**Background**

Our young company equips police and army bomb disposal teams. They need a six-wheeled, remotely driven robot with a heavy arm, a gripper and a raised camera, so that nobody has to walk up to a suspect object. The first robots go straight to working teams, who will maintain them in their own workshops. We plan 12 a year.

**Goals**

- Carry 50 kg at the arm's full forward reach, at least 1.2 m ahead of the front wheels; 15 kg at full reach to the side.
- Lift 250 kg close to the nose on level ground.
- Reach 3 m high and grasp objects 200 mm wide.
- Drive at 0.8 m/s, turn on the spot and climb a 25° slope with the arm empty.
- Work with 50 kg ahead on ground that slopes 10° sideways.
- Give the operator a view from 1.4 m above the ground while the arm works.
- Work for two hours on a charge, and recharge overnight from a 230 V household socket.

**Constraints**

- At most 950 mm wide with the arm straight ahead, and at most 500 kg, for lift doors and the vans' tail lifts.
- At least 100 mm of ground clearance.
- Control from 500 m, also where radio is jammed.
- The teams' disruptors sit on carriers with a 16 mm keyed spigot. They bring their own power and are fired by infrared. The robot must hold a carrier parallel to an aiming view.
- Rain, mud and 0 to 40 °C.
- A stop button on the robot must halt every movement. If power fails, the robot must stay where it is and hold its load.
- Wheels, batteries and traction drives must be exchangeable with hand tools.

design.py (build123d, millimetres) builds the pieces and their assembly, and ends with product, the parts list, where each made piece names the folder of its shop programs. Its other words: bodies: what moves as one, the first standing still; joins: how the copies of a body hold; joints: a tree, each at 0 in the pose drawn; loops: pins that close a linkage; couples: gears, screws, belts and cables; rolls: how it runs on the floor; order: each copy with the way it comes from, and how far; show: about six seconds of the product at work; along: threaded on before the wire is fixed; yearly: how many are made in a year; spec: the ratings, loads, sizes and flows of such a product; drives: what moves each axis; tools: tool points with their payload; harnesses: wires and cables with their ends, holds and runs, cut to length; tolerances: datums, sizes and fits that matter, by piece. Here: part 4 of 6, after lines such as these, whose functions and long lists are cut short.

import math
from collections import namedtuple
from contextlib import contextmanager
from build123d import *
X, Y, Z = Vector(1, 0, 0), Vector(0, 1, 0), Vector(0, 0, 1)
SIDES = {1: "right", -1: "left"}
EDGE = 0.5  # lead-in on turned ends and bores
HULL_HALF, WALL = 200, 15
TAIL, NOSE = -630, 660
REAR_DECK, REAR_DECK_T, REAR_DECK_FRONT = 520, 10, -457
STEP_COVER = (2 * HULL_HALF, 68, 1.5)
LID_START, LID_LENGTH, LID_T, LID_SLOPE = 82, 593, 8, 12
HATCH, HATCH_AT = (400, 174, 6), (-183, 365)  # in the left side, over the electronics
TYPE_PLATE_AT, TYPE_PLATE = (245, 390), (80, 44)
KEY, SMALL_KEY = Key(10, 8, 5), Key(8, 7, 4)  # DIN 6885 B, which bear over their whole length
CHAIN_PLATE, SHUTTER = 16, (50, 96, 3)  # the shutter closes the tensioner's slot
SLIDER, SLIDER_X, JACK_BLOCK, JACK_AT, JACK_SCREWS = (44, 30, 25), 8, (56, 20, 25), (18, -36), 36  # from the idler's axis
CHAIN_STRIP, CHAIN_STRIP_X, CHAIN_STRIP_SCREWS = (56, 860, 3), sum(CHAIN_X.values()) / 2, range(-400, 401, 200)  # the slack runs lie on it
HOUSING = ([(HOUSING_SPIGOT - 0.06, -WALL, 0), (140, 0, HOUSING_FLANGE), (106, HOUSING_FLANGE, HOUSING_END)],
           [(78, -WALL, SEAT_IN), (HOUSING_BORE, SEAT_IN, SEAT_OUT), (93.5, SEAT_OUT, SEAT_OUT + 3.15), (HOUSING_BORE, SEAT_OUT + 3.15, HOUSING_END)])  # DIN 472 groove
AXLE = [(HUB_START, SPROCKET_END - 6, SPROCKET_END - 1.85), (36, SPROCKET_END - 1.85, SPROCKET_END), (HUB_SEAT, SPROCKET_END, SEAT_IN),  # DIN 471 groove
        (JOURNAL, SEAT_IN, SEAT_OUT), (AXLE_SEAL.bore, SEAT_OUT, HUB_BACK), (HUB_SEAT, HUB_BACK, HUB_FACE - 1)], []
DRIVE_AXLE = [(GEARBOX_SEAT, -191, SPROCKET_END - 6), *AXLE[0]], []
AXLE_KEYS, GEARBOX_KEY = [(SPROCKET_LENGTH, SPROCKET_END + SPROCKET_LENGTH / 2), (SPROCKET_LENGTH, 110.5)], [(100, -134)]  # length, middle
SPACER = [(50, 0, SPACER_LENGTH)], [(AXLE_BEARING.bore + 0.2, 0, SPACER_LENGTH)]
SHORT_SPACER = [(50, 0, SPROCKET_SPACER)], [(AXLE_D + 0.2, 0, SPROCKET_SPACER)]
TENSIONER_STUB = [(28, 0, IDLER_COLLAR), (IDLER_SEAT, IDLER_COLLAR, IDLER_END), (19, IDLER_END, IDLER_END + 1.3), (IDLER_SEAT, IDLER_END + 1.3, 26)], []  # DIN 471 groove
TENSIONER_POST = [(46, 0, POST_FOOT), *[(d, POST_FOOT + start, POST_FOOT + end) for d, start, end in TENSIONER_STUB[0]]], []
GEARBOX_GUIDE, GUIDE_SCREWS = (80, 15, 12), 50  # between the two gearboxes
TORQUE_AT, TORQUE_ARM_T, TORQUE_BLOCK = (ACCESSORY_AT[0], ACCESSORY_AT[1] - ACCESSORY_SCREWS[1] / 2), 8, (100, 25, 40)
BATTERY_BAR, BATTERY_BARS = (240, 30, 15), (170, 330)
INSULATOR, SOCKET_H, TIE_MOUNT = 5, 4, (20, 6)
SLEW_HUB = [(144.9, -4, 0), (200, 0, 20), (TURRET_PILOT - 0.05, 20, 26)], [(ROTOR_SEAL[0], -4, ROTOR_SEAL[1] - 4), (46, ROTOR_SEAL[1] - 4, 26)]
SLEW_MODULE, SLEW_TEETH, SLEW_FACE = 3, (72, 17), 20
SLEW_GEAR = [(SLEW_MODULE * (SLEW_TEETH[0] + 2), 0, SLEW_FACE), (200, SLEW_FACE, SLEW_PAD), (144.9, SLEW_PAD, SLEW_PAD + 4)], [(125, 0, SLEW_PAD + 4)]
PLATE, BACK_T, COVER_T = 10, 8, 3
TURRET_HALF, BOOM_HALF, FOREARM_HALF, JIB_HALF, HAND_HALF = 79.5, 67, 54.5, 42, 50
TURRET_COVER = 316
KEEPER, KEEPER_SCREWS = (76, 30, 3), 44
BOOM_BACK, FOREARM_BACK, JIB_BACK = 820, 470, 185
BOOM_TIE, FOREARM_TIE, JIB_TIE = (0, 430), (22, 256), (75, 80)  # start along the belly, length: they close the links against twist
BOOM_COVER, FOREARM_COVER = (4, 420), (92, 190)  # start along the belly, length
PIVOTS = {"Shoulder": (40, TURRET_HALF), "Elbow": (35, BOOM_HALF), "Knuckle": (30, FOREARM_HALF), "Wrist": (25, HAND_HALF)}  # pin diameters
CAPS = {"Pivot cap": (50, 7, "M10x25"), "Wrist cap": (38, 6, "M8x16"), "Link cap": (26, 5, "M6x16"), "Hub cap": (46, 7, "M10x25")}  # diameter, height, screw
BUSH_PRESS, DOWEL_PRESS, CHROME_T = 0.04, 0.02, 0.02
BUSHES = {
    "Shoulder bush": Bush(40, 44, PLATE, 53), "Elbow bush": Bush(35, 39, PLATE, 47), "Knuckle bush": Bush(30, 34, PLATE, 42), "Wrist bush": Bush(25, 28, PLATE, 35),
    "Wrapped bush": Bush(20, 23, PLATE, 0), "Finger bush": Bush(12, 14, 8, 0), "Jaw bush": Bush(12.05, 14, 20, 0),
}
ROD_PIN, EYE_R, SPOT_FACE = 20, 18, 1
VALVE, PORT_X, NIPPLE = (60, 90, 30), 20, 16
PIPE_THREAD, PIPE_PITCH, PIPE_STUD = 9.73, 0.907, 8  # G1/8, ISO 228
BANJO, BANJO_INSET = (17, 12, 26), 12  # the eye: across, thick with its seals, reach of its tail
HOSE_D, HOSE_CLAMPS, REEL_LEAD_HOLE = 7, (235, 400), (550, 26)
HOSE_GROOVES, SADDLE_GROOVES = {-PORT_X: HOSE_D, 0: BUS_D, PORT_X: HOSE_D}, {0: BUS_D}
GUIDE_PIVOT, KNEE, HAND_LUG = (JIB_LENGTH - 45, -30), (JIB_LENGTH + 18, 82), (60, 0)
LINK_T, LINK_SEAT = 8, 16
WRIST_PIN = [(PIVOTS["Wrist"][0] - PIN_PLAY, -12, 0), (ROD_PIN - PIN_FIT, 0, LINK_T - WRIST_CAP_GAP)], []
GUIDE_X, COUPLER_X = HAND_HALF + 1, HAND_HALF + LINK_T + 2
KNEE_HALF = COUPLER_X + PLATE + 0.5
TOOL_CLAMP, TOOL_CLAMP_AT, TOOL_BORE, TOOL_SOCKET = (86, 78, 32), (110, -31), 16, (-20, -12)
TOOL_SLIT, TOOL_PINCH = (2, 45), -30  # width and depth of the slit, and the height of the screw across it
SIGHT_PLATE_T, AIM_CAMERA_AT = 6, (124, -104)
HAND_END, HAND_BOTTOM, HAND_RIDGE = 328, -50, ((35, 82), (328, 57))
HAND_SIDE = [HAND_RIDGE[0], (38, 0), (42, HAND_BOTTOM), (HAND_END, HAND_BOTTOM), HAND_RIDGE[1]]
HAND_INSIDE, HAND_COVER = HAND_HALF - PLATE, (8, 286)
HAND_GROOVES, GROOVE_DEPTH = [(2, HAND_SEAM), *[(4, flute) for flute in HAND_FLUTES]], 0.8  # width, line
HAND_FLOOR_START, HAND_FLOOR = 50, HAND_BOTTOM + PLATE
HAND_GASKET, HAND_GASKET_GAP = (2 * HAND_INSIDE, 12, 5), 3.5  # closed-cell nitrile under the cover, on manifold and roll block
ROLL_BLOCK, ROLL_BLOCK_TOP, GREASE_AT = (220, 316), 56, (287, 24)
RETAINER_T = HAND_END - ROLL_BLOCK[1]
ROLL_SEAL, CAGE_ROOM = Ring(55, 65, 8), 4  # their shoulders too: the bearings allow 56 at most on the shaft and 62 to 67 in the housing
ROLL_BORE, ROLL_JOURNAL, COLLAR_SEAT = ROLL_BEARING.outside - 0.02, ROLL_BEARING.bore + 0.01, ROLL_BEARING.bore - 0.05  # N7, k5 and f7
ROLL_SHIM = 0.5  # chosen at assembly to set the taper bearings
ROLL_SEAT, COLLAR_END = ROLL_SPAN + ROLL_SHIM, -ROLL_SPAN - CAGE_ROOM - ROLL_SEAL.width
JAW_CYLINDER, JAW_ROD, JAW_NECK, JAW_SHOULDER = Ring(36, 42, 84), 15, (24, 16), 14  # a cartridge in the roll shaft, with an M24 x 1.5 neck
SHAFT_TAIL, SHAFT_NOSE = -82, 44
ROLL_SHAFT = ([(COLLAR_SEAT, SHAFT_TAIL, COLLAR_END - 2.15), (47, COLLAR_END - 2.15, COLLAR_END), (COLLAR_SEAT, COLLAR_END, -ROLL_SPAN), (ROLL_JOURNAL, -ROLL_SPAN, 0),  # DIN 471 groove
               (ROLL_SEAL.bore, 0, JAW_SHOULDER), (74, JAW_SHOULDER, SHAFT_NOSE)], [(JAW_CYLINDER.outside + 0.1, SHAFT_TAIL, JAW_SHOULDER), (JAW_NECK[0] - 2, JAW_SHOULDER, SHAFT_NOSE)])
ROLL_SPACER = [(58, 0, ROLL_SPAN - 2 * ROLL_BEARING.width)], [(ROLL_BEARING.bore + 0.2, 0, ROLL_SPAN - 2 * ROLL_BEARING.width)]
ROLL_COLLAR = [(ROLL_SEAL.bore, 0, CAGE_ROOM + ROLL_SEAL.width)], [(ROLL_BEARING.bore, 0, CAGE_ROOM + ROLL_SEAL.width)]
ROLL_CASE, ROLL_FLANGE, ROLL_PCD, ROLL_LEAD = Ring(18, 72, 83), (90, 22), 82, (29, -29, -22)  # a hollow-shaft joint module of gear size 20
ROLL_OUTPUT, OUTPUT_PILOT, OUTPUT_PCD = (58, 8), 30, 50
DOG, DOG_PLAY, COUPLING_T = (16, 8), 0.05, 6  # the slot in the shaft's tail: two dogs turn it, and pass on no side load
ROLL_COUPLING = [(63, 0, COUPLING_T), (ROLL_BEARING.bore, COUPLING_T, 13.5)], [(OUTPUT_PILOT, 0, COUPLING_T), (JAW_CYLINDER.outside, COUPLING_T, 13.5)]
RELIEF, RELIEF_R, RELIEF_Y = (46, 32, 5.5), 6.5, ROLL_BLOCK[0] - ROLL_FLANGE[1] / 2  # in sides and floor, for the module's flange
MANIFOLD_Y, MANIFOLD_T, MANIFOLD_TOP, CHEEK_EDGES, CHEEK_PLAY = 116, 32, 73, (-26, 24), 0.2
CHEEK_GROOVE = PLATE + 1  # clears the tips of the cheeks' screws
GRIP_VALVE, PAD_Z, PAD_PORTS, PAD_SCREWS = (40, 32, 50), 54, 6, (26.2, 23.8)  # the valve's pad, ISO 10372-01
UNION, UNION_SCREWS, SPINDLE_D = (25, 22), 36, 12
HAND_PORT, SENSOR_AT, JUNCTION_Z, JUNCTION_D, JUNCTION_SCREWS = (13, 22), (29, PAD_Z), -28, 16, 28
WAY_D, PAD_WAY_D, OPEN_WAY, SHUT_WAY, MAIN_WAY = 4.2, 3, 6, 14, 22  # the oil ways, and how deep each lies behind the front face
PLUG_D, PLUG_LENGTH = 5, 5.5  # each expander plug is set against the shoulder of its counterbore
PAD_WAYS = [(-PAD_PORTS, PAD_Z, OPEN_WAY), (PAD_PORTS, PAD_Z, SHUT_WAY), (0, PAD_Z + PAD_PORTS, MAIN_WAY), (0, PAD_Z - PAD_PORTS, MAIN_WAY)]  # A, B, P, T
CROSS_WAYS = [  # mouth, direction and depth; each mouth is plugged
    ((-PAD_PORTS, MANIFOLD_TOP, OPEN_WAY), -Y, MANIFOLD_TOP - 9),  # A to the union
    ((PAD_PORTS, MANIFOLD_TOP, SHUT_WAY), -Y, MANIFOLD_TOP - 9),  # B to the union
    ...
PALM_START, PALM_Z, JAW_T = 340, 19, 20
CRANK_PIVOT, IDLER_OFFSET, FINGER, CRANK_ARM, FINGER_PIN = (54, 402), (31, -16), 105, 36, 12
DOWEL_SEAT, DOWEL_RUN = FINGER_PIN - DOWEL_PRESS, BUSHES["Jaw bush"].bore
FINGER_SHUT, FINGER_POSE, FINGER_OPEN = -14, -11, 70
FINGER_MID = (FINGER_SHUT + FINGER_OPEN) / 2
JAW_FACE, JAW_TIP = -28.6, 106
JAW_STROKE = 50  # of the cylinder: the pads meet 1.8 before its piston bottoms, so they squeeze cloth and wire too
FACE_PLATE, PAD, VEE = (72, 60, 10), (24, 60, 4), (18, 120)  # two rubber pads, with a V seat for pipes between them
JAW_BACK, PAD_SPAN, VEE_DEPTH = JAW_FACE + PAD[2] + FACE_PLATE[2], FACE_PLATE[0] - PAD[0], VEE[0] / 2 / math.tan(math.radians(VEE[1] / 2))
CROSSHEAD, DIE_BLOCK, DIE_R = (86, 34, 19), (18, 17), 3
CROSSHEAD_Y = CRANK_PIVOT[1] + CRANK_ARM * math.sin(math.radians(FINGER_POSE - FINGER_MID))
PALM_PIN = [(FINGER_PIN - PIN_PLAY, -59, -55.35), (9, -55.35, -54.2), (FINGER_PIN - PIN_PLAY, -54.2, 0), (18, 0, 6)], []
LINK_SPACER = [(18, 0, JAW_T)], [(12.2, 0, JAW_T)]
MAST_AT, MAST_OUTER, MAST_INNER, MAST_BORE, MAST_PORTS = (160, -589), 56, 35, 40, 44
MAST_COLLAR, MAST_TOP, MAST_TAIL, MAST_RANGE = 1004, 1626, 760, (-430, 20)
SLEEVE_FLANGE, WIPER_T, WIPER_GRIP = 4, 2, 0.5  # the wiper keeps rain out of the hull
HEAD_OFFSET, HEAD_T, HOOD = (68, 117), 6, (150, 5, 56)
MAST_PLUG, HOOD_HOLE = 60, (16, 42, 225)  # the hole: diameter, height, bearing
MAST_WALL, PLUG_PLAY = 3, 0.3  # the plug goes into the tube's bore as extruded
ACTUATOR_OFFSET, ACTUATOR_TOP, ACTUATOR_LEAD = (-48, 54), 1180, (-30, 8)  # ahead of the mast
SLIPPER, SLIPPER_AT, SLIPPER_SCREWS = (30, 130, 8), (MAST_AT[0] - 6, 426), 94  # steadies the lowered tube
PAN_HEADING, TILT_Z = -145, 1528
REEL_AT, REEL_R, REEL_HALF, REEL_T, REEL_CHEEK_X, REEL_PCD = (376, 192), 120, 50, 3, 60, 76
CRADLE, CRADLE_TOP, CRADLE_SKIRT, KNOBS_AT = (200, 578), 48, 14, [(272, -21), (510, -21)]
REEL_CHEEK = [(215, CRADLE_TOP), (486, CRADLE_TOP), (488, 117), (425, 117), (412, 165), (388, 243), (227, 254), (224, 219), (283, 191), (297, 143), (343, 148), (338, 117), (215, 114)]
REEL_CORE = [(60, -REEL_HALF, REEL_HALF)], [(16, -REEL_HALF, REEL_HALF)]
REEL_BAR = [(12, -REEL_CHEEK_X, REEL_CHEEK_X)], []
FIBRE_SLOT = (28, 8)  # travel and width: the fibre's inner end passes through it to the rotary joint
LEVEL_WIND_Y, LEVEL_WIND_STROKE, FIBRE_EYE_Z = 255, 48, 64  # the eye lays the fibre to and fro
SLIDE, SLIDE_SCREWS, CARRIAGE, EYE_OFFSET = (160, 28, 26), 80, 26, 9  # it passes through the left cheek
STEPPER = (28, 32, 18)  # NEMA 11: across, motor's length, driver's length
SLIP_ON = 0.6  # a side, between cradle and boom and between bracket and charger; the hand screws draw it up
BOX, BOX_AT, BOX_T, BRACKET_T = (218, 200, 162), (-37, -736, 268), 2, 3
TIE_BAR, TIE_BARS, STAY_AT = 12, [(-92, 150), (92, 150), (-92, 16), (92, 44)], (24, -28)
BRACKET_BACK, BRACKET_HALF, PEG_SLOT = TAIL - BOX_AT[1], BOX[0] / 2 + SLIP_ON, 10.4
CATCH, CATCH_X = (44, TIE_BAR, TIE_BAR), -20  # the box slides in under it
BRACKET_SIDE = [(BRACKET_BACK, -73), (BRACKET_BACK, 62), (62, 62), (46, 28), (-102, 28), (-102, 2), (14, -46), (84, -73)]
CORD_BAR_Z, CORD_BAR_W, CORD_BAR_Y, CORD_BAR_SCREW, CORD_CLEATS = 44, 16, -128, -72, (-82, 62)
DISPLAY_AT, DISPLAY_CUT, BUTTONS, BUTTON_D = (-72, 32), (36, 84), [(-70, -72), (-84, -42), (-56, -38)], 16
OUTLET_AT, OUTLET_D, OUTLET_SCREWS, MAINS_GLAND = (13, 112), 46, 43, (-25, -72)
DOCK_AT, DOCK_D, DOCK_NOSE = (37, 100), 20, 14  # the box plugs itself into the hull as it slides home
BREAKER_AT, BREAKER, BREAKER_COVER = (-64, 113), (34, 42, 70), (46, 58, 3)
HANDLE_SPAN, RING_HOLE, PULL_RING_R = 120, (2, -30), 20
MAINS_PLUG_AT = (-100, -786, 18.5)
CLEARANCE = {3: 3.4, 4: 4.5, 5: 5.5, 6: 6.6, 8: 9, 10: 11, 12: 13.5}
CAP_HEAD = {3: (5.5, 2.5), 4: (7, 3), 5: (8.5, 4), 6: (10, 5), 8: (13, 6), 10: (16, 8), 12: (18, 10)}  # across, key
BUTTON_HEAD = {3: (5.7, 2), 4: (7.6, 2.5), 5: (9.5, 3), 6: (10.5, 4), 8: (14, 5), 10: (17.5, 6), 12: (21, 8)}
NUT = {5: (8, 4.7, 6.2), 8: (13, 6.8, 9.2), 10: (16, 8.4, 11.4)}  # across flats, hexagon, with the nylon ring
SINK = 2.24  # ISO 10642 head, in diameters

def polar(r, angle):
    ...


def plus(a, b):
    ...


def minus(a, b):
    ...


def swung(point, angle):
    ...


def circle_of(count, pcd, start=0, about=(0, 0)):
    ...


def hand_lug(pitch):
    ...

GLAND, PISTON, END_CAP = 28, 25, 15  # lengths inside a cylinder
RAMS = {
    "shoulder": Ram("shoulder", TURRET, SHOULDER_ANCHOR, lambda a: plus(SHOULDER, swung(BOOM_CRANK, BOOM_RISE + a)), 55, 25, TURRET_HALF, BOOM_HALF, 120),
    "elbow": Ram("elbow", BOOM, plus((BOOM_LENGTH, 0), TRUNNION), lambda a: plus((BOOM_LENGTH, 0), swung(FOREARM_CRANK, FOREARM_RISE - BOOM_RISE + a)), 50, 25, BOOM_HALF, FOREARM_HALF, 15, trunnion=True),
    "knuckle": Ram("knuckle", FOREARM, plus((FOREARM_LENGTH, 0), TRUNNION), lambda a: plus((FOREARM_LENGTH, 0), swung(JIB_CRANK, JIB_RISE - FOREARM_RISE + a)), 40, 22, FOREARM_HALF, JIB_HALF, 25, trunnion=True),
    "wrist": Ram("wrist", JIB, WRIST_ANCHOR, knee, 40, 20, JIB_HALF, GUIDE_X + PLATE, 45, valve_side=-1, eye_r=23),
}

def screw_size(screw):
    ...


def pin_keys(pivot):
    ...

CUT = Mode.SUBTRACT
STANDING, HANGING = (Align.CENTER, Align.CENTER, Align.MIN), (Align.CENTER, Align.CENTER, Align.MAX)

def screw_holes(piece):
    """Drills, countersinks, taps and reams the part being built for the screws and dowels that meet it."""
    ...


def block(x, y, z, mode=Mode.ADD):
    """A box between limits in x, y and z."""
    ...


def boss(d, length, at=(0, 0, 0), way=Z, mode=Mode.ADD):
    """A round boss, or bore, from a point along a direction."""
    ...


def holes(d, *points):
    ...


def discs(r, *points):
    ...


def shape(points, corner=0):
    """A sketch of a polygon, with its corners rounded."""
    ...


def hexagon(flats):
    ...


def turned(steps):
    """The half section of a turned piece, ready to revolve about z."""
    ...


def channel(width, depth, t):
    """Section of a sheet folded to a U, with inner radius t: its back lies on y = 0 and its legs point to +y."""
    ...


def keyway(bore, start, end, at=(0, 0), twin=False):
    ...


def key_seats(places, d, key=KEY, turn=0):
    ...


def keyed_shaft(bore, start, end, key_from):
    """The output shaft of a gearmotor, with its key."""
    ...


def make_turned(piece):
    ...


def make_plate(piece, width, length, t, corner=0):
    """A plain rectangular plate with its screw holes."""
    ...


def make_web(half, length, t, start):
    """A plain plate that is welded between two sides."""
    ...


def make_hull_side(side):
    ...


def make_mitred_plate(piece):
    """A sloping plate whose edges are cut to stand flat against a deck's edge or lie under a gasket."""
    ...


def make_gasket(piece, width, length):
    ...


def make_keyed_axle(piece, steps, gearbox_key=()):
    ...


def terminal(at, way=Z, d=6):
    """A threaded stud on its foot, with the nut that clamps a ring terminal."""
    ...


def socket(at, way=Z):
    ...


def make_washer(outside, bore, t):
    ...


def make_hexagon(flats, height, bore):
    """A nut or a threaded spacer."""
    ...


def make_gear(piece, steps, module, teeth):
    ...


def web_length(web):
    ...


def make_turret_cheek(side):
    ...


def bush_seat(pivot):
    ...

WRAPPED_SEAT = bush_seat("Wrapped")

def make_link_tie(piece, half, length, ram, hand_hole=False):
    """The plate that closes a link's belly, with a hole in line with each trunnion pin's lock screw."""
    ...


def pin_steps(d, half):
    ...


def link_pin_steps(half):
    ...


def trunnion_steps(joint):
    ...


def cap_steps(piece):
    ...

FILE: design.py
TURNED = {
    "Axle housing": HOUSING, "Bearing spacer": SPACER, "Sprocket spacer": SHORT_SPACER, "Tensioner stub": TENSIONER_STUB, "Tensioner post": TENSIONER_POST,
    "Slew hub": SLEW_HUB, "Roll spacer": ROLL_SPACER, "Roll collar": ROLL_COLLAR,
    "Elbow trunnion pin": trunnion_steps("elbow"), "Knuckle trunnion pin": trunnion_steps("knuckle"),
    "Palm pin": PALM_PIN, "Link spacer": LINK_SPACER, "Reel bar": REEL_BAR, "Bracket stay": ([(TIE_BAR + 4, -BRACKET_HALF, BRACKET_HALF)], []),
    "Shoulder anchor pin": pin_steps(ROD_PIN, TURRET_HALF), "Boom rod pin": pin_steps(ROD_PIN, BOOM_HALF),
    "Forearm rod pin": pin_steps(ROD_PIN, FOREARM_HALF), "Jib rod pin": pin_steps(ROD_PIN, JIB_HALF),
    "Knee pin": pin_steps(ROD_PIN, KNEE_HALF), "Guide pin": link_pin_steps(GUIDE_X), "Coupler pin": link_pin_steps(COUPLER_X),
    **{f"{pivot} pin": pin_steps(*size) for pivot, size in PIVOTS.items()}, "Wrist pin": WRIST_PIN,
    **{piece: cap_steps(piece) for piece in CAPS},
}


def make_pivot_pin(pivot):
    with BuildPart() as pin:
        add(make_turned(f"{pivot} pin"))
        key_seats(pin_keys(pivot), PIVOTS[pivot][0], SMALL_KEY)
    return pin.part


def make_bush(piece):
    bore, seat, length, flange = BUSHES[piece]
    wall = (seat - bore) / 2
    with BuildPart() as bush:
        boss(seat + BUSH_PRESS, length, way=-Z)
        if flange:
            boss(flange, wall)
        boss(bore, length + wall, (0, 0, -length), mode=CUT)
    return bush.part


def cross_screw_hole(x):
    """Across a cylinder's boss: spot face, clearance in the near wall and thread in the far one."""
    boss(12, SPOT_FACE, (x, 0, -EYE_R), mode=CUT)
    boss(CLEARANCE[6], EYE_R, (x, 0, 0), -Z, CUT)
    boss(6, EYE_R, (x, 0, 0), mode=CUT)


def make_cylinder(joint):
    """The barrel, with its valve block: hoses and bus come in at the rear and go on at the front."""
    ram = RAMS[joint]
    floor = ram.front - GLAND - PISTON - (ram.open - ram.shut)
    back = min(0, floor - END_CAP)
    with BuildPart() as barrel:
        boss(2 * ram.radius, ram.front - back, (0, back, 0), Y)
        boss(2 * EYE_R, 2 * ram.anchor_half, (-ram.anchor_half, 0, 0), X)
        block((-VALVE[0] / 2, VALVE[0] / 2), (ram.valve_y, ram.valve_y + VALVE[1]), (ram.valve_side * (ram.radius - 3), ram.valve_side * (ram.radius + VALVE[2])))
        for y, way in ((ram.valve_y, -Y), (ram.valve_y + VALVE[1], Y)):
            socket((0, y, ram.port_z), way)
            for x in () if joint == "wrist" else (-PORT_X, PORT_X):
                boss(13, NIPPLE, (x, y, ram.port_z), way)  # G1/4
        screw_holes(f"{joint.capitalize()} cylinder")
        boss(ram.bore, ram.front - GLAND - floor, (0, floor, 0), Y, CUT)
        boss(ram.rod, GLAND, (0, ram.front, 0), -Y, CUT)
        if ram.trunnion:
            for side in SIDES:
                boss(ROD_PIN, ram.socket, (side * ram.anchor_half, 0, 0), X * -side, CUT)
                cross_screw_hole(side * ram.lock_x)
        else:
            boss(ROD_PIN, 2 * ram.anchor_half, (-ram.anchor_half, 0, 0), X, CUT)
    return barrel.part

def make_piston_rod(joint):
    ram = RAMS[joint]
    reach = ram.open - ram.front + GLAND
    with BuildPart() as rod:
        boss(ram.rod - 0.06, reach, way=-Y)
        boss(ram.bore - 0.06, PISTON, (0, -reach, 0), -Y)
        if joint == "wrist":
            boss(2 * ram.eye_r, 60, (-30, 0, 0), X)
            boss(28, 2 * ram.eye_half, (-ram.eye_half, 0, 0), X)
            boss(ROD_PIN + EDGE, 2 * ram.eye_half, (-ram.eye_half, 0, 0), X, CUT)
            for side in SIDES:  # the eye is 42CrMo4, with a bush's seat in each end
                boss(WRAPPED_SEAT, BUSHES["Wrapped bush"].length, (side * ram.eye_half, 0, 0), X * -side, CUT)
        else:
            boss(2 * ram.eye_r, 2 * ram.eye_half, (-ram.eye_half, 0, 0), X)
            cross_screw_hole(0)
            boss(ROD_PIN, 2 * ram.eye_half, (-ram.eye_half, 0, 0), X, CUT)
    return rod.part


def make_banjo_eye():
    across, t, reach = BANJO
    with BuildPart() as eye:
        boss(across, t)
        boss(HOSE_D + 3, reach, (0, 0, t / 2), X)
        boss(PIPE_THREAD + 0.2, t, mode=CUT)
        boss(3, reach, (0, 0, t / 2), X, CUT)
    return eye.part


def make_banjo_bolt():
    length = BANJO[1] + PIPE_STUD
    with BuildPart() as bolt:
        boss(15, 6)
        boss(PIPE_THREAD, length, way=-Z)
        extrude(Plane.XY.offset(2) * hexagon(6), 4, mode=CUT)
        boss(4.5, length - 3, (0, 0, -length), mode=CUT)
        boss(3, BANJO[0], (-BANJO[0] / 2, 0, -BANJO[1] / 2), X, CUT)
    return bolt.part


def make_comb(piece, width, grooves):
    """A clamp that holds lines side by side against a plate."""
    with BuildPart() as comb:
        Box(width, 16, 14, align=STANDING)
        for x, d in grooves.items():
            block((x - d / 2, x + d / 2), (-8, 8), (0, d), CUT)
        screw_holes(piece)
    return comb.part


def make_guide_link():
    top = minus(KNEE, GUIDE_PIVOT)
    with BuildPart() as link:
        with BuildSketch():
            add(shape([(17, -2), (5, 38), (7, 62), (30, 78), plus(top, (11, -14)), plus(top, (-7, 16)), (-26, 88), (-26, 36), (-17, -2)], 6))
            discs(18, (0, 0), top)
            holes(LINK_SEAT, (0, 0))
            holes(ROD_PIN, top)
        extrude(amount=LINK_T)
    return link.part


def make_coupler():
    length = math.dist(hand_lug(0), KNEE)
    with BuildPart() as link:
        with BuildSketch():
            SlotCenterPoint((length / 2, 0), (0, 0), 34)
            holes(LINK_SEAT, (0, 0))
            holes(WRAPPED_SEAT, (length, 0))
        extrude(amount=LINK_T)
    return link.part


def make_sight_plate():
    with BuildPart() as plate:
        with BuildSketch():
            add(shape([(-23, -18), (27, -18), (27, 110), (-23, 110)], 4))
        extrude(amount=SIGHT_PLATE_T)
        screw_holes("Sight plate")
    return plate.part


def make_tool_clamp():
    """Grips the keyed spigot of a tool's carrier, which lies beside the jib and parallel to the sight."""
    with BuildPart() as clamp:
        with BuildSketch():
            RectangleRounded(*TOOL_CLAMP[:2], 6)
            holes(TOOL_BORE, TOOL_SOCKET)
        extrude(amount=TOOL_CLAMP[2])
        with Locations((TOOL_SOCKET[0], -TOOL_CLAMP[1] / 2)):
            Box(TOOL_SLIT[0], 2 * TOOL_SLIT[1], TOOL_CLAMP[2], align=STANDING, mode=CUT)
        keyway(TOOL_BORE, 0, TOOL_CLAMP[2], TOOL_SOCKET)
        screw_holes("Tool clamp")
    return clamp.part


def make_aiming_camera():
    with BuildPart() as camera:
        with BuildSketch(Plane.YZ.offset(-42)):
            RectangleRounded(44, 40, 5, align=(Align.CENTER, Align.MIN))
        extrude(amount=56)
        boss(28, 6, (14, 0, 20), X)
        screw_holes("Aiming camera")
    return camera.part


# Hand and gripper


def make_hand_side(side):
    with BuildPart() as plate:
        with BuildSketch():
            add(shape(HAND_SIDE))
            holes(ROD_PIN + 1, HAND_LUG)
            if side == "left":
                holes(16, GREASE_AT)
        extrude(amount=PLATE)
        with BuildSketch(Plane.XY.offset(0 if side == "right" else PLATE)):
            with Locations((RELIEF_Y, 0)):
                RectangleRounded(*RELIEF[:2], RELIEF_R, rotation=90)
        extrude(amount=RELIEF[2], both=True, mode=CUT)
        with BuildSketch(Plane.XY.offset(PLATE if side == "right" else 0)):
            for width, line in HAND_GROOVES:
                for a, b in zip(line, line[1:]):
                    SlotCenterPoint((Vector(a) + Vector(b)) / 2, a, width)
        extrude(amount=GROOVE_DEPTH, both=True, mode=CUT)
        screw_holes(f"Hand side {side}")
    return plate.part


def make_wrist_cheek():
    with BuildPart() as cheek:
        with BuildSketch():
            add(shape([(-8, CHEEK_EDGES[0]), (136, CHEEK_EDGES[0]), (136, CHEEK_EDGES[1]), (-8, CHEEK_EDGES[1])], 4))
            Circle(28)
            holes(bush_seat("Wrist"), (0, 0))
            holes(WRAPPED_SEAT, HAND_LUG)
        extrude(amount=PLATE)
        screw_holes("Wrist cheek")
    return cheek.part


def make_hand_floor():
    with BuildPart() as floor:
        with BuildSketch():
            Rectangle(2 * HAND_INSIDE, ROLL_BLOCK[0] - HAND_FLOOR_START, align=(Align.CENTER, Align.MIN))
            holes(4, (0, RELIEF_Y + 5 - HAND_FLOOR_START))  # drains the hand, level or pointing down
        extrude(amount=PLATE)
        with BuildSketch(Plane.XY.offset(PLATE)):
            with Locations((0, RELIEF_Y - HAND_FLOOR_START)):
                RectangleRounded(*RELIEF[:2], RELIEF_R)
        extrude(amount=-RELIEF[2], mode=CUT)
        screw_holes("Hand floor")
    return floor.part


def make_roll_block():
    length = ROLL_BLOCK[1] - ROLL_BLOCK[0]
    with BuildPart() as housing:
        block((-HAND_INSIDE, HAND_INSIDE), (-ROLL_BLOCK_TOP, -HAND_BOTTOM), (-length, 0))
        boss(ROLL_BORE, ROLL_SEAT, way=-Z, mode=CUT)
        boss(ROLL_SEAL.outside, length, way=-Z, mode=CUT)
        mouths = housing.edges().filter_by(GeomType.CIRCLE).sort_by(Axis.Z)
        chamfer([mouths[0], mouths[-1]], EDGE)
        screw_holes("Roll block")
    return housing.part


def make_roll_shim():
    return make_washer(ROLL_BORE - 0.5, ROLL_SEAL.outside, ROLL_SHIM)


def make_bearing_retainer():
    with BuildPart() as retainer:
        block((-HAND_INSIDE, HAND_INSIDE), (-ROLL_BLOCK_TOP, -HAND_BOTTOM), (0, RETAINER_T))
        boss(ROLL_SEAL.outside, RETAINER_T, mode=CUT)
        screw_holes("Bearing retainer")
    return retainer.part


def make_roll_gearmotor():
    with BuildPart() as motor:
        boss(ROLL_CASE.outside, ROLL_CASE.width, way=-Z)
        boss(*ROLL_FLANGE, way=-Z)
        boss(ROLL_SEAL.outside - 0.04, 5)
        boss(ROLL_OUTPUT[0] + 0.06, 15, (0, 0, -10), mode=CUT)
        boss(ROLL_CASE.bore + 6.06, ROLL_CASE.width, way=-Z, mode=CUT)
        screw_holes("Roll gearmotor")
    return motor.part


def make_roll_output():
    d, face = ROLL_OUTPUT
    with BuildPart() as output:
        boss(d, face + 10, (0, 0, -10))
        boss(OUTPUT_PILOT - 0.04, face + 3)
        boss(ROLL_CASE.bore + 6, ROLL_CASE.width, way=-Z)
        Cylinder(ROLL_CASE.bore / 2, 2 * ROLL_CASE.width, mode=CUT)
        screw_holes("Roll output")
    return output.part


def make_roll_coupling():
    with BuildPart() as coupling:
        revolve(turned(ROLL_COUPLING), Axis.Z)
        for side in SIDES:
            block((side * (DOG[0] - DOG_PLAY) / 2, side * 40), (-40, 40), (COUPLING_T, COUPLING_T + DOG[1]), CUT)
        screw_holes("Roll coupling")
    return coupling.part


def make_roll_shaft():
    with BuildPart() as shaft:
        revolve(turned(ROLL_SHAFT), Axis.Z)
        for side in SIDES:
            block((-40, 40), (side * PALM_Z, side * 40), (PALM_START - ROLL_BLOCK[1], 45), CUT)
        block((-DOG[0] / 2, DOG[0] / 2), (-40, 40), (SHAFT_TAIL, SHAFT_TAIL + DOG[1]), CUT)
        screw_holes("Roll shaft")
    return shaft.part


def jaw_stroke(angle):
    return CRANK_PIVOT[1] + CRANK_ARM * math.sin(math.radians(angle - FINGER_MID)) - CROSSHEAD_Y


JAW_PISTON, JAW_TAIL = (261, 16), 235  # along the hand: the piston's rear face and its length, and the cylinder's end


def make_jaw_cylinder():
    piston, tail = (y - ROLL_BLOCK[1] - JAW_SHOULDER for y in (JAW_PISTON[0], JAW_TAIL))
    with BuildPart() as barrel:
        boss(JAW_CYLINDER.outside, JAW_CYLINDER.width, way=-Z)
        boss(*JAW_NECK)
        extrude(hexagon(24), tail)
        Cylinder(JAW_ROD / 2, 2 * JAW_NECK[1], mode=CUT)
        boss(JAW_CYLINDER.bore, JAW_PISTON[1] + JAW_STROKE, (0, 0, piston + jaw_stroke(FINGER_OPEN) - JAW_STROKE), mode=CUT)
        boss(SPINDLE_D, 11, (0, 0, tail), mode=CUT)
        extrude(Plane.XY.offset(tail) * hexagon(8.1), 17, mode=CUT)
    return barrel.part


def make_jaw_piston_rod():
    length = CROSSHEAD_Y - CROSSHEAD[1] / 2 - JAW_PISTON[0]
    with BuildPart() as rod:
        boss(JAW_ROD - 0.06, length, way=-Z)
        boss(JAW_CYLINDER.bore - 0.06, JAW_PISTON[1], (0, 0, -length))
        screw_holes("Jaw piston rod")
    return rod.part


def make_hand_manifold():
    with BuildPart() as manifold:
        block((-HAND_INSIDE, HAND_INSIDE), (HAND_FLOOR, MANIFOLD_TOP), (0, MANIFOLD_T))
        for side in SIDES:
            block((side * (HAND_INSIDE - CHEEK_GROOVE), side * HAND_INSIDE), (CHEEK_EDGES[0] - CHEEK_PLAY, CHEEK_EDGES[1] + CHEEK_PLAY), (0, MANIFOLD_T), CUT)
        boss(UNION[0], UNION[1] + 1, mode=CUT)
        Cone(UNION[0] / 2 + EDGE, UNION[0] / 2, EDGE, align=STANDING, mode=CUT)
        boss(JUNCTION_D, MANIFOLD_T, (0, JUNCTION_Z, 0), mode=CUT)
        for x, y, depth in PAD_WAYS:
            boss(PAD_WAY_D, depth, (x, y, 0), mode=CUT)
        for mouth, way, depth in CROSS_WAYS:
            boss(WAY_D, depth, mouth, way, CUT)
            boss(PLUG_D, PLUG_LENGTH, mouth, way, CUT)
        screw_holes("Hand manifold")
    return manifold.part


def make_rotary_union():
    d, length = UNION
    with BuildPart() as union:
        with BuildSketch():
            RectangleRounded(UNION_SCREWS + 10, d + 3, 5)
        extrude(amount=4)
        boss(d - 0.04, length + 12, (0, 0, -length))
        boss(SPINDLE_D, 30, (0, 0, -18), mode=CUT)
        boss(21.06, 5.1, (0, 0, 3.95), mode=CUT)
        screw_holes("Rotary union")
    return union.part


def make_rotary_union_spindle():
    end = JAW_TAIL + 10 - MANIFOLD_Y
    with BuildPart() as spindle:  # a tube within a tube, which the cylinder turns by its hexagon
        boss(SPINDLE_D - 0.06, end + 18, (0, 0, -18))
        boss(21, 5, (0, 0, 4))  # its ball bearing
        extrude(Plane.XY.offset(end) * hexagon(8), 6)
    return spindle.part


def make_port_fitting(d, length, bore=0):
    """A nipple or a sensor on a G1/8 stud."""
    with BuildPart() as part:
        extrude(hexagon(14), 5)
        boss(d, length)
        boss(PIPE_THREAD, PIPE_STUD, way=-Z)
        if bore:
            Cylinder(bore / 2, 2 * length, mode=CUT)
    return part.part


SENSOR_LENGTH, VALVE_LEAD = 36, (-12, 0, GRIP_VALVE[2])
JUNCTION_INLET, JUNCTION_OUTLETS = (0, 0, -20), {side: (side * 23, -9, 13.5) for side in SIDES}


def make_grip_valve():
    with BuildPart() as valve:
        add(make_plate("Grip valve", *GRIP_VALVE, 3))
        boss(7, SOCKET_H, (0, 0, GRIP_VALVE[2]))
    return valve.part


def make_hand_junction():
    with BuildPart() as junction:  # its neck is sealed in the manifold by an O-ring
        block((-29.5, 29.5), (-9, 11), (0, 20))
        boss(JUNCTION_D - 0.2, -JUNCTION_INLET[2], way=-Z)
        socket(JUNCTION_INLET, -Z)
        for at in JUNCTION_OUTLETS.values():
            socket(at, -Y)
        screw_holes("Hand junction")
    return junction.part


def make_camera_socket():
    with BuildPart() as part:
        boss(14, 8)
        boss(12, PLATE, way=-Z)
    return part.part


def make_grease_nipple():
    with BuildPart() as nipple:  # DIN 71412 A
        extrude(hexagon(7), 3)
        boss(6, 5, way=-Z)
        revolve(Plane.XZ * shape([(0, 3), (2.4, 3), (2.4, 5.5), (3.25, 7), (2, 9.5), (0, 9.5)]), Axis.Z)
    return nipple.part


def make_gripper_camera():
    with BuildPart() as camera:
        with BuildSketch(Plane.XZ):
            RectangleRounded(42, 24, 4, align=(Align.CENTER, Align.MIN))
        extrude(amount=28, both=True)
        block((-33, 33), (-37, 10), (0, 3))
        for x, d in ((-14, 5), (0, 12), (14, 5)):
            boss(d, 2, (x, 28, 13), -Y, CUT)
        screw_holes("Gripper camera")
    return camera.part


def die_x(angle):
    return CRANK_PIVOT[0] - CRANK_ARM * math.cos(math.radians(angle - FINGER_MID))


DIE_TRAVEL = die_x(FINGER_MID) - 0.5, round(die_x(FINGER_SHUT) + 1, 1)  # with room to squeeze the shut jaws
CROSSHEAD_SLOT = (sum(DIE_TRAVEL) / 2, DIE_TRAVEL[1] - DIE_TRAVEL[0] + DIE_BLOCK[0], DIE_BLOCK[1] + 0.1)  # middle, length, width


def make_die_block():
    with BuildPart() as die:  # it turns on a crank's dowel and slides in the crosshead, greased
        with BuildSketch():
            RectangleRounded(*DIE_BLOCK, DIE_R)
            holes(DOWEL_RUN, (0, 0))
        extrude(amount=CROSSHEAD[2])
    return die.part


def make_crosshead():
    with BuildPart() as head:
        with BuildSketch():
            RectangleRounded(*CROSSHEAD[:2], 5)
            with Locations((CROSSHEAD_SLOT[0], 0), (-CROSSHEAD_SLOT[0], 0)):
                RectangleRounded(*CROSSHEAD_SLOT[1:], DIE_R, mode=CUT)
        extrude(amount=CROSSHEAD[2])
        screw_holes("Crosshead")
    return head.part


def make_finger_link(width, ends):
    """A link about its root, with a dowel pressed into each of its ends."""
    with BuildPart() as link:
        with BuildSketch():
            for x, y in ends:
                SlotCenterPoint((x / 2, y / 2), (0, 0), width)
            holes(bush_seat("Finger"), (0, 0))
            holes(DOWEL_SEAT, *ends)
        extrude(amount=LINK_T)
    return link.part


def make_finger_crank():
    return make_finger_link(26, [(0, FINGER), polar(CRANK_ARM, 180 + FINGER_MID)])


def make_finger_idler():
    return make_finger_link(23, [(0, FINGER)])


def make_jaw():
    with BuildPart() as jaw:
        with BuildSketch():
            add(shape([(JAW_BACK, JAW_TIP), (JAW_BACK, 0), (-6, -12), plus(IDLER_OFFSET, (-6, -12)), plus(IDLER_OFFSET, (12, 7)), (16, 58), (JAW_BACK + 17, JAW_TIP)]))
            discs(15, (0, 0), IDLER_OFFSET)
            holes(bush_seat("Jaw"), (0, 0), IDLER_OFFSET)
        extrude(amount=JAW_T)
        screw_holes("Jaw")
    return jaw.part


def make_jaw_face():
    top = FACE_PLATE[2]
    with BuildPart() as plate:
        add(make_plate("Jaw face", *FACE_PLATE, 3))
        extrude(Plane.XZ * shape([(-VEE[0] / 2, top), (0, top - VEE_DEPTH), (VEE[0] / 2, top)]), FACE_PLATE[1], both=True, mode=CUT)
    return plate.part


def make_jaw_pad():
    with BuildPart() as pad:
        with BuildSketch():
            RectangleRounded(*PAD[:2], 3)
            holes(14, (0, 0))  # for the screw under it
        extrude(amount=PAD[2])
    return pad.part


def make_palm_plate():
    half = [(36, 0), (58, 20), (97, 34), (97, 56), (66, 78), (34, 100)]
    pivots = [minus(at, (0, PALM_START)) for at in (CRANK_PIVOT, plus(CRANK_PIVOT, IDLER_OFFSET))]
    with BuildPart() as palm:
        with BuildSketch():
            add(shape(half + [(-x, y) for x, y in reversed(half)], 6))
            holes(FINGER_PIN, *[(side * x, y) for x, y in pivots for side in SIDES])
        extrude(amount=LINK_T)
        screw_holes("Palm plate")
    return palm.part


# Mast


def four_times(quarter):
    return [tuple(round(v, 3) for v in swung(point, 90 * k)) for k in range(4) for point in quarter]


def clipped_square(size, clip):
    return four_times([(size / 2, clip - size / 2), (size / 2, size / 2 - clip)])


MAST_SECTION = four_times([(MAST_OUTER / 2 - depth, y) for depth, y in ((0, -26), (0, -3), (4, -3), (4, 3), (0, 3), (0, 26))])


def make_mast_column():
    with BuildPart() as column:
        with BuildSketch():
            add(shape(MAST_SECTION))
            add(shape(clipped_square(MAST_BORE, 3)), mode=CUT)
        extrude(amount=MAST_COLLAR - REAR_DECK)
        screw_holes("Mast column")
    return column.part


def make_mast_sleeve():
    with BuildPart() as sleeve:
        extrude(shape(clipped_square(MAST_OUTER - 2, 2)), SLEEVE_FLANGE)
        extrude(shape(clipped_square(MAST_BORE - 0.2, 3)), -150)
        with BuildSketch():
            RectangleRounded(MAST_INNER + 0.6, MAST_INNER + 0.6, 4)
        extrude(amount=150, both=True, mode=CUT)
    return sleeve.part


def make_mast_wiper():
    with BuildPart() as wiper:
        with BuildSketch():
            add(shape(clipped_square(MAST_OUTER - 2, 2)))
            RectangleRounded(MAST_INNER - 2 * WIPER_GRIP, MAST_INNER - 2 * WIPER_GRIP, 4 - WIPER_GRIP, mode=CUT)
        extrude(amount=WIPER_T)
    return wiper.part


def make_mast_tube():
    with BuildPart() as tube:
        with BuildSketch():
            RectangleRounded(MAST_INNER, MAST_INNER, 4)
            RectangleRounded(MAST_INNER - 2 * MAST_WALL, MAST_INNER - 2 * MAST_WALL, 1, mode=CUT)
        extrude(amount=MAST_TOP - MAST_TAIL)
        screw_holes("Mast tube")
    return tube.part


def make_head_plate():
    with BuildPart() as plate:
        with BuildSketch():
            add(shape([(22, -22), (60, 50), (20, 110), (-62, 68), (-62, -22)], 8))
            discs(HOOD[0] / 2 + 3, HEAD_OFFSET)
        extrude(amount=HEAD_T)
        screw_holes("Head plate")
    return plate.part


def make_camera_hood():
    with BuildPart() as hood:
        boss(HOOD[0], HOOD[2])
        boss(HOOD[0] - 2 * HOOD[1], HOOD[2], mode=CUT)
        boss(HOOD_HOLE[0], HOOD[0], (0, 0, HOOD_HOLE[1]), Vector(*polar(1, HOOD_HOLE[2])), CUT)
    return hood.part


def make_head_web():
    with BuildPart() as web:
        block((23, math.hypot(*HEAD_OFFSET) - HOOD[0] / 2), (-HOOD[2], 0), (0, HEAD_T))
        for y in (-16, -40):
            boss(8, HEAD_T, (42, y, 0), mode=CUT)
    return web.part


def make_mast_junction():
    with BuildPart() as junction:
        Box(46, 22, 24, align=STANDING)
        screw_holes("Mast junction")
    return junction.part


def make_mast_actuator():
    top = ACTUATOR_TOP - REAR_DECK
    with BuildPart() as actuator:
        boss(44, 50, (-31, -20, 24), -Y)
        fillet(actuator.edges().sort_by(Axis.Y)[0], 5)
        block((-53, 18), (-22, 22), (0, 48))
        boss(30, top)
        boss(20, 40, (0, 0, top), -Z, CUT)
        boss(24, MAST_RANGE[1] - MAST_RANGE[0] + 40, (0, 0, top - 40), -Z, CUT)
        screw_holes("Mast actuator")
    return actuator.part


def make_mast_actuator_rod():
    length = MAST_TOP - ACTUATOR_TOP + 40 + MAST_RANGE[1]
    with BuildPart() as rod:
        boss(19.9, length, way=-Z)
        boss(23.9, 40, (0, 0, -length), -Z)
        screw_holes("Mast actuator rod")
    return rod.part


def make_mast_camera_base():
    with BuildPart() as base:
        boss(118, 50, way=-Z)
        boss(40, 20, (0, 0, -50), mode=CUT)
        screw_holes("Mast camera base")
    return base.part


def make_mast_camera_yoke():
    top = MAST_TOP - 50 - TILT_Z
    with BuildPart() as yoke:
        revolve(Plane.XZ * shape([(0, -38), (36, -38), (45, -26), (55, top), (19.97, top), (19.97, top + 20), (0, top + 20)]), Axis.Z)
        block((-28, 28), (-60, 60), (-40, 40), CUT)
        boss(16, 76, (-38, 0, 0), X, CUT)
    return yoke.part


def make_mast_camera():
    with BuildPart() as camera:
        boss(78, 55.6, (-27.8, 0, 0), X)
        boss(15.94, 75.6, (-37.8, 0, 0), X)
        boss(38, 12, (0, 30, 0), Y, CUT)
    return camera.part


# Fibre reel


def cradle_flange():
    """The cradle's side, in its own y and z, with an ear round each knob."""
    origin, points = (CRADLE[0], CRADLE_TOP - REEL_T), [(CRADLE[0], CRADLE_TOP), (CRADLE[0], CRADLE_SKIRT)]
    for y, z in KNOBS_AT:
        points += [(y - 42, CRADLE_SKIRT), (y - 10, z - 13), (y + 10, z - 13), (y + 24, CRADLE_SKIRT)]
    return [minus(point, origin) for point in points + [(CRADLE[1], CRADLE_SKIRT), (CRADLE[1], CRADLE_TOP)]]


CRADLE_WINDOWS, CRADLE_WINDOW = [(x, 332) for x in (-36, 0, 36)], (24, 64, 4)


def make_reel_cradle():
    with BuildPart() as cradle:
        extrude(Plane((0, 0, REEL_T), x_dir=X, z_dir=Y) * channel(2 * (BOOM_HALF + SLIP_ON + REEL_T), 100, REEL_T), CRADLE[1] - CRADLE[0])
        extrude(Plane.YZ * shape(cradle_flange()), BOOM_HALF + 10, both=True, mode=Mode.INTERSECT)
        with BuildSketch():
            with Locations(*CRADLE_WINDOWS):
                RectangleRounded(*CRADLE_WINDOW)
        extrude(amount=REEL_T, mode=CUT)
        screw_holes("Reel cradle")
    return cradle.part


def make_reel_cheek(side):
    with BuildPart() as cheek:
        with BuildSketch():
            add(shape([minus(point, REEL_AT) for point in REEL_CHEEK], 3))
            Circle(48)
            holes(24, (0, 0))
            if side == "left":
                with Locations(minus((LEVEL_WIND_Y, CRADLE_TOP), REEL_AT)):
                    RectangleRounded(SLIDE[1] + 2, 2 * (SLIDE[2] + 8), 2, mode=CUT)
        extrude(amount=REEL_T)
        screw_holes(f"Reel cheek {side}")
    return cheek.part


def make_reel_flange():
    with BuildSketch() as windows:
        Circle(REEL_R - 16)
        Circle(42, mode=CUT)
        with PolarLocations(0, 3):
            Rectangle(2 * REEL_R, 14, mode=CUT)
        fillet(windows.vertices(), 5)
    with BuildPart() as flange:
        with BuildSketch():
            Circle(REEL_R)
            holes(24, (0, 0))
            add(windows.sketch, mode=CUT)
        extrude(amount=REEL_T)
        screw_holes("Reel flange")
    return flange.part


def make_reel_core():
    with BuildPart() as core:
        revolve(turned(REEL_CORE), Axis.Z)
        keyway(*REEL_CORE[1][0])
        with BuildSketch(Plane.ZY):
            SlotCenterToCenter(*FIBRE_SLOT)
        extrude(amount=REEL_R, mode=CUT)
        screw_holes("Reel core")
    return core.part


def make_fibre_coil():
    with BuildPart() as coil:
        Cylinder(REEL_R - 10, 2 * REEL_HALF)
        Cylinder(REEL_CORE[0][0][0] / 2, 2 * REEL_HALF, mode=CUT)
    return coil.part


def make_reel_unit(piece, length):
    """The reel's gearmotor, or the fibre's rotary joint: a round case on a flange."""
    with BuildPart() as case:
        boss(64, length)
        fillet(case.edges().sort_by(Axis.Z)[-1], 3)
        boss(REEL_PCD + 12, 5)
        boss(22, 20, mode=CUT)
        screw_holes(piece)
    return case.part


def make_reel_stub(hollow=False):
    shoulder = REEL_HALF - REEL_CHEEK_X - REEL_T
    with BuildPart() as stub:
        keyed_shaft(16, shoulder - 30, shoulder, shoulder - 28)
        boss(21.94, 20 - shoulder, (0, 0, shoulder))
        if hollow:
            boss(FIBRE_SLOT[1], 50 - shoulder, (0, 0, shoulder - 30), mode=CUT)
    return stub.part


def make_level_wind():
    (length, width, height), (across, motor, driver) = SLIDE, STEPPER
    end, reach = REEL_CHEEK_X - EDGE, LEVEL_WIND_STROKE + CARRIAGE / 2
    way = (-reach - EYE_OFFSET, reach - EYE_OFFSET)
    with BuildPart() as slide:  # from the right: end bearing, way, thrust bearing and coupling, motor, driver
        block((end - length, end), (-width / 2, width / 2), (0, height))
        block(way, (-8, 8), (6, 20), CUT)
        block(way, (-5, 5), (20, height), CUT)
        face = Plane((end - length, 0, height / 2), x_dir=Y, z_dir=-X)
        extrude(face * shape(clipped_square(across, 3)), motor)
        extrude(face.offset(motor) * shape(clipped_square(across, 1)), driver)
        screw_holes("Level wind")
    return slide.part


def make_wind_carriage():
    ends = (-CARRIAGE / 2, CARRIAGE / 2)
    with BuildPart() as carriage:
        block(ends, (-7.95, 7.95), (6.05, 19.95))
        block(ends, (-4.5, 4.5), (19, SLIDE[2] + 6))
        screw_holes("Wind carriage")
    return carriage.part


def make_fibre_eye():
    height = FIBRE_EYE_Z - SLIDE[2] - 6
    with BuildPart() as eye:
        boss(5, 8, way=-Z)
        boss(7, height - 8)
        with Locations(Plane((0, 0, height), z_dir=Y)):
            Torus(8, 4)
    return eye.part


# Charger


def make_charger_base():
    with BuildPart() as base:
        extrude(Plane.XZ * channel(BOX[0], BOX[2], BOX_T), BOX[1] / 2, both=True)
        with BuildSketch(Plane.YZ):
            with Locations(BREAKER_AT):
                Rectangle(BREAKER[0] + 0.5, BREAKER[1] + 0.5)
        extrude(amount=BOX[0], mode=CUT)
        boss(OUTLET_D, BOX[0], (0, *OUTLET_AT), X, CUT)
        boss(BUTTON_D, BOX_T, (*MAINS_GLAND, 0), mode=CUT)
        screw_holes("Charger base")
    return base.part


HOOD_DEPTH = BOX[2] - 2 * BOX_T - 0.2


def make_charger_hood():
    with BuildPart() as hood:
        extrude(Plane((0, 0, 0), x_dir=Y, z_dir=-X) * channel(BOX[1], HOOD_DEPTH, BOX_T), BOX[0] / 2 - BOX_T, both=True)
        with BuildSketch():
            discs(BUTTON_D / 2, *BUTTONS)
            with Locations(DISPLAY_AT):
                Rectangle(*DISPLAY_CUT)
        extrude(amount=-BOX_T, mode=CUT)
        boss(DOCK_D, BOX[1], (DOCK_AT[0], 0, DOCK_AT[1] - BOX[2]), Y, CUT)
        screw_holes("Charger hood")
    return hood.part


def make_bracket_back():
    with BuildPart() as back:
        block((-BRACKET_HALF, BRACKET_HALF), (BRACKET_SIDE[0][1], BRACKET_SIDE[1][1]), (0, BRACKET_T))
        screw_holes("Bracket back")
    return back.part


def make_bracket_side():
    with BuildPart() as side:
        with BuildSketch():
            add(shape(BRACKET_SIDE))
            holes(8, RING_HOLE)
            SlotCenterPoint(minus(TIE_BARS[2], (PEG_SLOT, 0)), TIE_BARS[2], PEG_SLOT, mode=CUT)
        extrude(amount=BRACKET_T)
        screw_holes("Bracket side")
    return side.part


CORD_BAR_LEG, CORD_CLEAT = CORD_BAR_SCREW - CORD_BAR_Y + 10, (36, 36)


def make_cord_bar():
    with BuildPart() as bar:
        extrude(channel(BOX[0] + 2 * BRACKET_T, CORD_BAR_LEG, BRACKET_T), CORD_BAR_W / 2, both=True)
        for x in CORD_CLEATS:
            block((x - CORD_CLEAT[0] / 2, x + CORD_CLEAT[0] / 2), (0, BRACKET_T), (-CORD_CLEAT[1], 0))
        screw_holes("Cord bar")
    return bar.part

def make_tie_bar():
    with BuildPart() as bar:
        Box(TIE_BAR, TIE_BAR, BOX[0] - 2 * BOX_T)
        screw_holes("Tie bar")
    return bar.part


def make_handle():
    with BuildPart() as handle:
        with BuildLine(Plane.XZ):
            FilletPolyline((-HANDLE_SPAN / 2, 0), (-HANDLE_SPAN / 2, 28), (HANDLE_SPAN / 2, 28), (HANDLE_SPAN / 2, 0), radius=14)
        with BuildSketch():
            discs(5, (-HANDLE_SPAN / 2, 0))
        sweep()
        screw_holes("Handle")
    return handle.part


def make_charger_display():
    with BuildPart() as display:
        Box(DISPLAY_CUT[0] + 8, DISPLAY_CUT[1] + 8, 3, align=STANDING)
        Box(*DISPLAY_CUT, 16, align=HANGING)
        block((-12, 12), (-36, 36), (2, 3), CUT)
    return display.part


def make_charger_outlet():
    with BuildPart() as outlet:
        with BuildSketch():
            RectangleRounded(54, 54, 7)
        extrude(amount=5)
        boss(52, 16)
        fillet(outlet.edges().sort_by(Axis.Z)[-1], 4)
        block((-12, 12), (20, 31), (3, 14))
        boss(OUTLET_D - 0.5, 28, way=-Z)
        screw_holes("Charger outlet")
    return outlet.part


def make_mains_breaker():
    with BuildPart() as breaker:
        add(make_plate("Mains breaker", *BREAKER_COVER, 3))
        Box(*BREAKER, align=HANGING)
        Box(BREAKER[0] - 6, BREAKER[1], BREAKER_COVER[2] + 2, align=STANDING)  # the flap over its lever
    return breaker.part


def make_charge_plug():
    with BuildPart() as plug:
        boss(DOCK_NOSE, 18)
        chamfer(plug.edges().sort_by(Axis.Z)[-1], 2)
        boss(DOCK_D + 8, 2)
        boss(DOCK_D, 16, way=-Z)
    return plug.part


def make_charge_socket():
    with BuildPart() as dock:
        add(make_hexagon(DOCK_D + 7, 3, DOCK_D))
        boss(DOCK_D, WALL + 8, (0, 0, 3), -Z)
        boss(DOCK_NOSE + 0.4, 16, (0, 0, 3), -Z, CUT)
    return dock.part


def make_earth_stud():
    with BuildPart() as stud:
        terminal((0, 0, 0), d=5)
    return stud.part


def make_cord_grip():
    with BuildPart() as grip:
        Cone(10, 6, 16, align=STANDING)
        boss(BUTTON_D, 8, way=-Z)
        boss(7.5, 24, (0, 0, -8), mode=CUT)
    return grip.part


def make_mains_plug():
    with BuildPart() as plug:  # CEE 7/7
        revolve(Plane.XZ * shape([(0, 0), (6, 0), (8, 24), (15, 36), (MAINS_PLUG_AT[2], 54), (MAINS_PLUG_AT[2], 74), (0, 74)]), Axis.Z)
        for x in (-9.5, 9.5):
            boss(4.8, 19, (x, 0, 74))
    return plug.part


# Screws


def make_screw(screw):
    kind, d, length = screw_size(screw)
    with BuildPart() as part:
        boss(d, length, way=-Z)
        top, key = 0, BUTTON_HEAD[d][1]
        if kind == "Cap screw":
            top, key = d, CAP_HEAD[d][1]
            boss(CAP_HEAD[d][0], top)
        elif kind == "Button screw":
            top, r = 0.55 * d, BUTTON_HEAD[d][0] / 2
            revolve(Plane.XZ * shape([(0, 0), (r, 0), (0.92 * r, 0.4 * top), (0.5 * r, top), (0, top)]), Axis.Z)
        elif kind == "Flat screw":
            Cone(d / 2, SINK * d / 2, (SINK - 1) * d / 2, align=HANGING)
        elif kind == "Hexagon screw":
            extrude(hexagon(NUT[d][0]), 0.66 * d)
        if kind not in ("Stud", "Hexagon screw"):
            with BuildSketch(Plane.XY.offset(top)):
                RegularPolygon(key / 2, 6, major_radius=False)
            extrude(amount=-0.4 * d, mode=CUT)
    return part.part


def make_lock_nut(d):
    flats, height, overall = NUT[d]
    with BuildPart() as nut:
        add(make_hexagon(flats, height, d))
        with Locations((0, 0, height)):
            Cone(0.47 * flats, 0.4 * flats, overall - height, align=STANDING)
        boss(d, overall, mode=CUT)
    return nut.part


def make_hand_screw(screw, collar, grip, flutes=0):
    """A screw that is turned by hand; collar and grip are (diameter, height)."""
    _, d, length = screw_size(screw)
    with BuildPart() as part:
        with BuildSketch(Plane.XY.offset(collar[1])):
            Circle(grip[0] / 2)
            if flutes:
                holes(8, *circle_of(flutes, grip[0] + 3))
        extrude(amount=grip[1])
        boss(*collar)
        boss(d, length, way=-Z)
    return part.part


def make_dowel(d, length):
    with BuildPart() as dowel:
        boss(d, length)
        chamfer(dowel.edges().filter_by(GeomType.CIRCLE), d / 10)
    return dowel.part


def make_pull_ring():
    with BuildPart() as ring:
        Torus(PULL_RING_R, 1.5)
    return ring.part


# Pieces that share a function with others of their family


def make_hull_side_right():
    return make_hull_side("right")


def make_hull_side_left():
    return make_hull_side("left")


def make_step_plate():
    return make_mitred_plate("Step plate")


def make_step_cover():
    return make_plate("Step cover", *STEP_COVER, 2)


def make_lid_sill():
    return make_mitred_plate("Lid sill")


def make_lid_gasket():
    return make_gasket("Lid gasket", 2 * HULL_HALF, LID_LENGTH)


def make_rear_deck_gasket():
    return make_gasket("Rear deck gasket", 2 * HULL_HALF, REAR_DECK_FRONT - TAIL)


def make_chain_strip():
    return make_plate("Chain strip", *CHAIN_STRIP, 5)


def make_mast_slipper():
    return make_plate("Mast slipper", *SLIPPER, 3)


def make_type_plate():
    return make_plate("Type plate", *TYPE_PLATE, 2, 3)


def make_battery_bar():
    return make_plate("Battery bar", *BATTERY_BAR)


def make_hatch():
    return make_plate("Hatch", *HATCH, 2)


def make_hatch_gasket():
    return make_gasket("Hatch gasket", *HATCH[:2])


def make_torque_block():
    return make_plate("Torque block", *TORQUE_BLOCK)


def make_tensioner_shutter():
    return make_plate("Tensioner shutter", *SHUTTER, 6)


def make_tensioner_slider():
    return make_plate("Tensioner slider", *SLIDER)


def make_jack_block():
    return make_plate("Jack block", *JACK_BLOCK)


def make_gearbox_guide():
    return make_plate("Gearbox guide", *GEARBOX_GUIDE)


def make_charger_catch():
    return make_plate("Charger catch", *CATCH)


def make_axle_housing():
    return make_turned("Axle housing")


def make_bearing_spacer():
    return make_turned("Bearing spacer")


def make_sprocket_spacer():
    return make_turned("Sprocket spacer")


def make_axle():
    return make_keyed_axle("Axle", AXLE)


def make_drive_axle():
    return make_keyed_axle("Drive axle", DRIVE_AXLE, GEARBOX_KEY)


def make_hub_cap():
    return make_turned("Hub cap")


def make_tensioner_stub():
    return make_turned("Tensioner stub")


def make_tensioner_post():
    return make_turned("Tensioner post")


def make_slew_hub():
    return make_turned("Slew hub")


def make_slew_gear():
    return make_gear("Slew gear", SLEW_GEAR, SLEW_MODULE, SLEW_TEETH[0])


def make_turret_cheek_right():
    return make_turret_cheek(1)


def make_turret_cheek_left():
    return make_turret_cheek(-1)


def make_turret_nape():
    return make_web(TURRET_HALF, web_length("nape"), PLATE, 0)


def make_turret_crown():
    return make_web(TURRET_HALF, web_length("crown"), PLATE, 0)


def make_turret_cover():
    return make_plate("Turret cover", 2 * TURRET_HALF, TURRET_COVER, COVER_T, 3)


def make_keeper_plate():
    return make_plate("Keeper plate", *KEEPER, 2)


def make_boom_cover():
    return make_plate("Boom cover", 2 * BOOM_HALF, BOOM_COVER[1], COVER_T, 3)


def make_hose_clamp():
    return make_comb("Hose clamp", 86, HOSE_GROOVES)


def make_boom_tie():
    return make_link_tie("Boom tie", BOOM_HALF, BOOM_TIE[1], RAMS["elbow"], hand_hole=True)


def make_forearm_tie():
    return make_link_tie("Forearm tie", FOREARM_HALF, FOREARM_TIE[1], RAMS["knuckle"])


def make_forearm_back():
    return make_web(FOREARM_HALF, FOREARM_BACK, BACK_T, -FOREARM_BACK / 2)


def make_forearm_cover():
    return make_plate("Forearm cover", 2 * FOREARM_HALF, FOREARM_COVER[1], COVER_T, 3)


def make_jib_back():
    return make_web(JIB_HALF, JIB_BACK, BACK_T, -JIB_BACK / 2)


def make_jib_tie():
    return make_web(JIB_HALF, JIB_TIE[1], BACK_T, -JIB_TIE[1] / 2)


def make_shoulder_pin():
    return make_pivot_pin("Shoulder")


def make_elbow_pin():
    return make_pivot_pin("Elbow")


def make_knuckle_pin():
    return make_pivot_pin("Knuckle")


def make_shoulder_anchor_pin():
    return make_turned("Shoulder anchor pin")


def make_boom_rod_pin():
    return make_turned("Boom rod pin")


def make_forearm_rod_pin():
    return make_turned("Forearm rod pin")


def make_jib_rod_pin():
    return make_turned("Jib rod pin")


def make_knee_pin():
    return make_turned("Knee pin")


def make_guide_pin():
    return make_turned("Guide pin")


def make_coupler_pin():
    return make_turned("Coupler pin")


def make_wrist_pin():
    return make_turned("Wrist pin")


def make_elbow_trunnion_pin():
    return make_turned("Elbow trunnion pin")


def make_knuckle_trunnion_pin():
    return make_turned("Knuckle trunnion pin")


def make_pivot_cap():
    return make_turned("Pivot cap")


def make_wrist_cap():
    return make_turned("Wrist cap")


def make_link_cap():
    return make_turned("Link cap")


def make_hand_side_right():
    return make_hand_side("right")


def make_hand_side_left():
    return make_hand_side("left")


def make_hand_cover():
    return make_plate("Hand cover", 2 * HAND_HALF, HAND_COVER[1], COVER_T, 3)


def make_hand_gasket():
    return make_plate("Hand gasket", *HAND_GASKET)


def make_roll_spacer():
    return make_turned("Roll spacer")


def make_roll_collar():
    return make_turned("Roll collar")


def make_palm_pin():
    return make_turned("Palm pin")


def make_link_spacer():
    return make_turned("Link spacer")


def make_mast_plug():
    across = MAST_INNER - 2 * MAST_WALL - PLUG_PLAY
    return make_plate("Mast plug", across, across, MAST_PLUG, 2)


def make_cable_saddle():
    return make_comb("Cable saddle", 38, SADDLE_GROOVES)


def make_reel_cheek_right():
    return make_reel_cheek("right")


def make_reel_cheek_left():
    return make_reel_cheek("left")


def make_reel_bar():
    return make_turned("Reel bar")


def make_bracket_stay():
    return make_turned("Bracket stay")
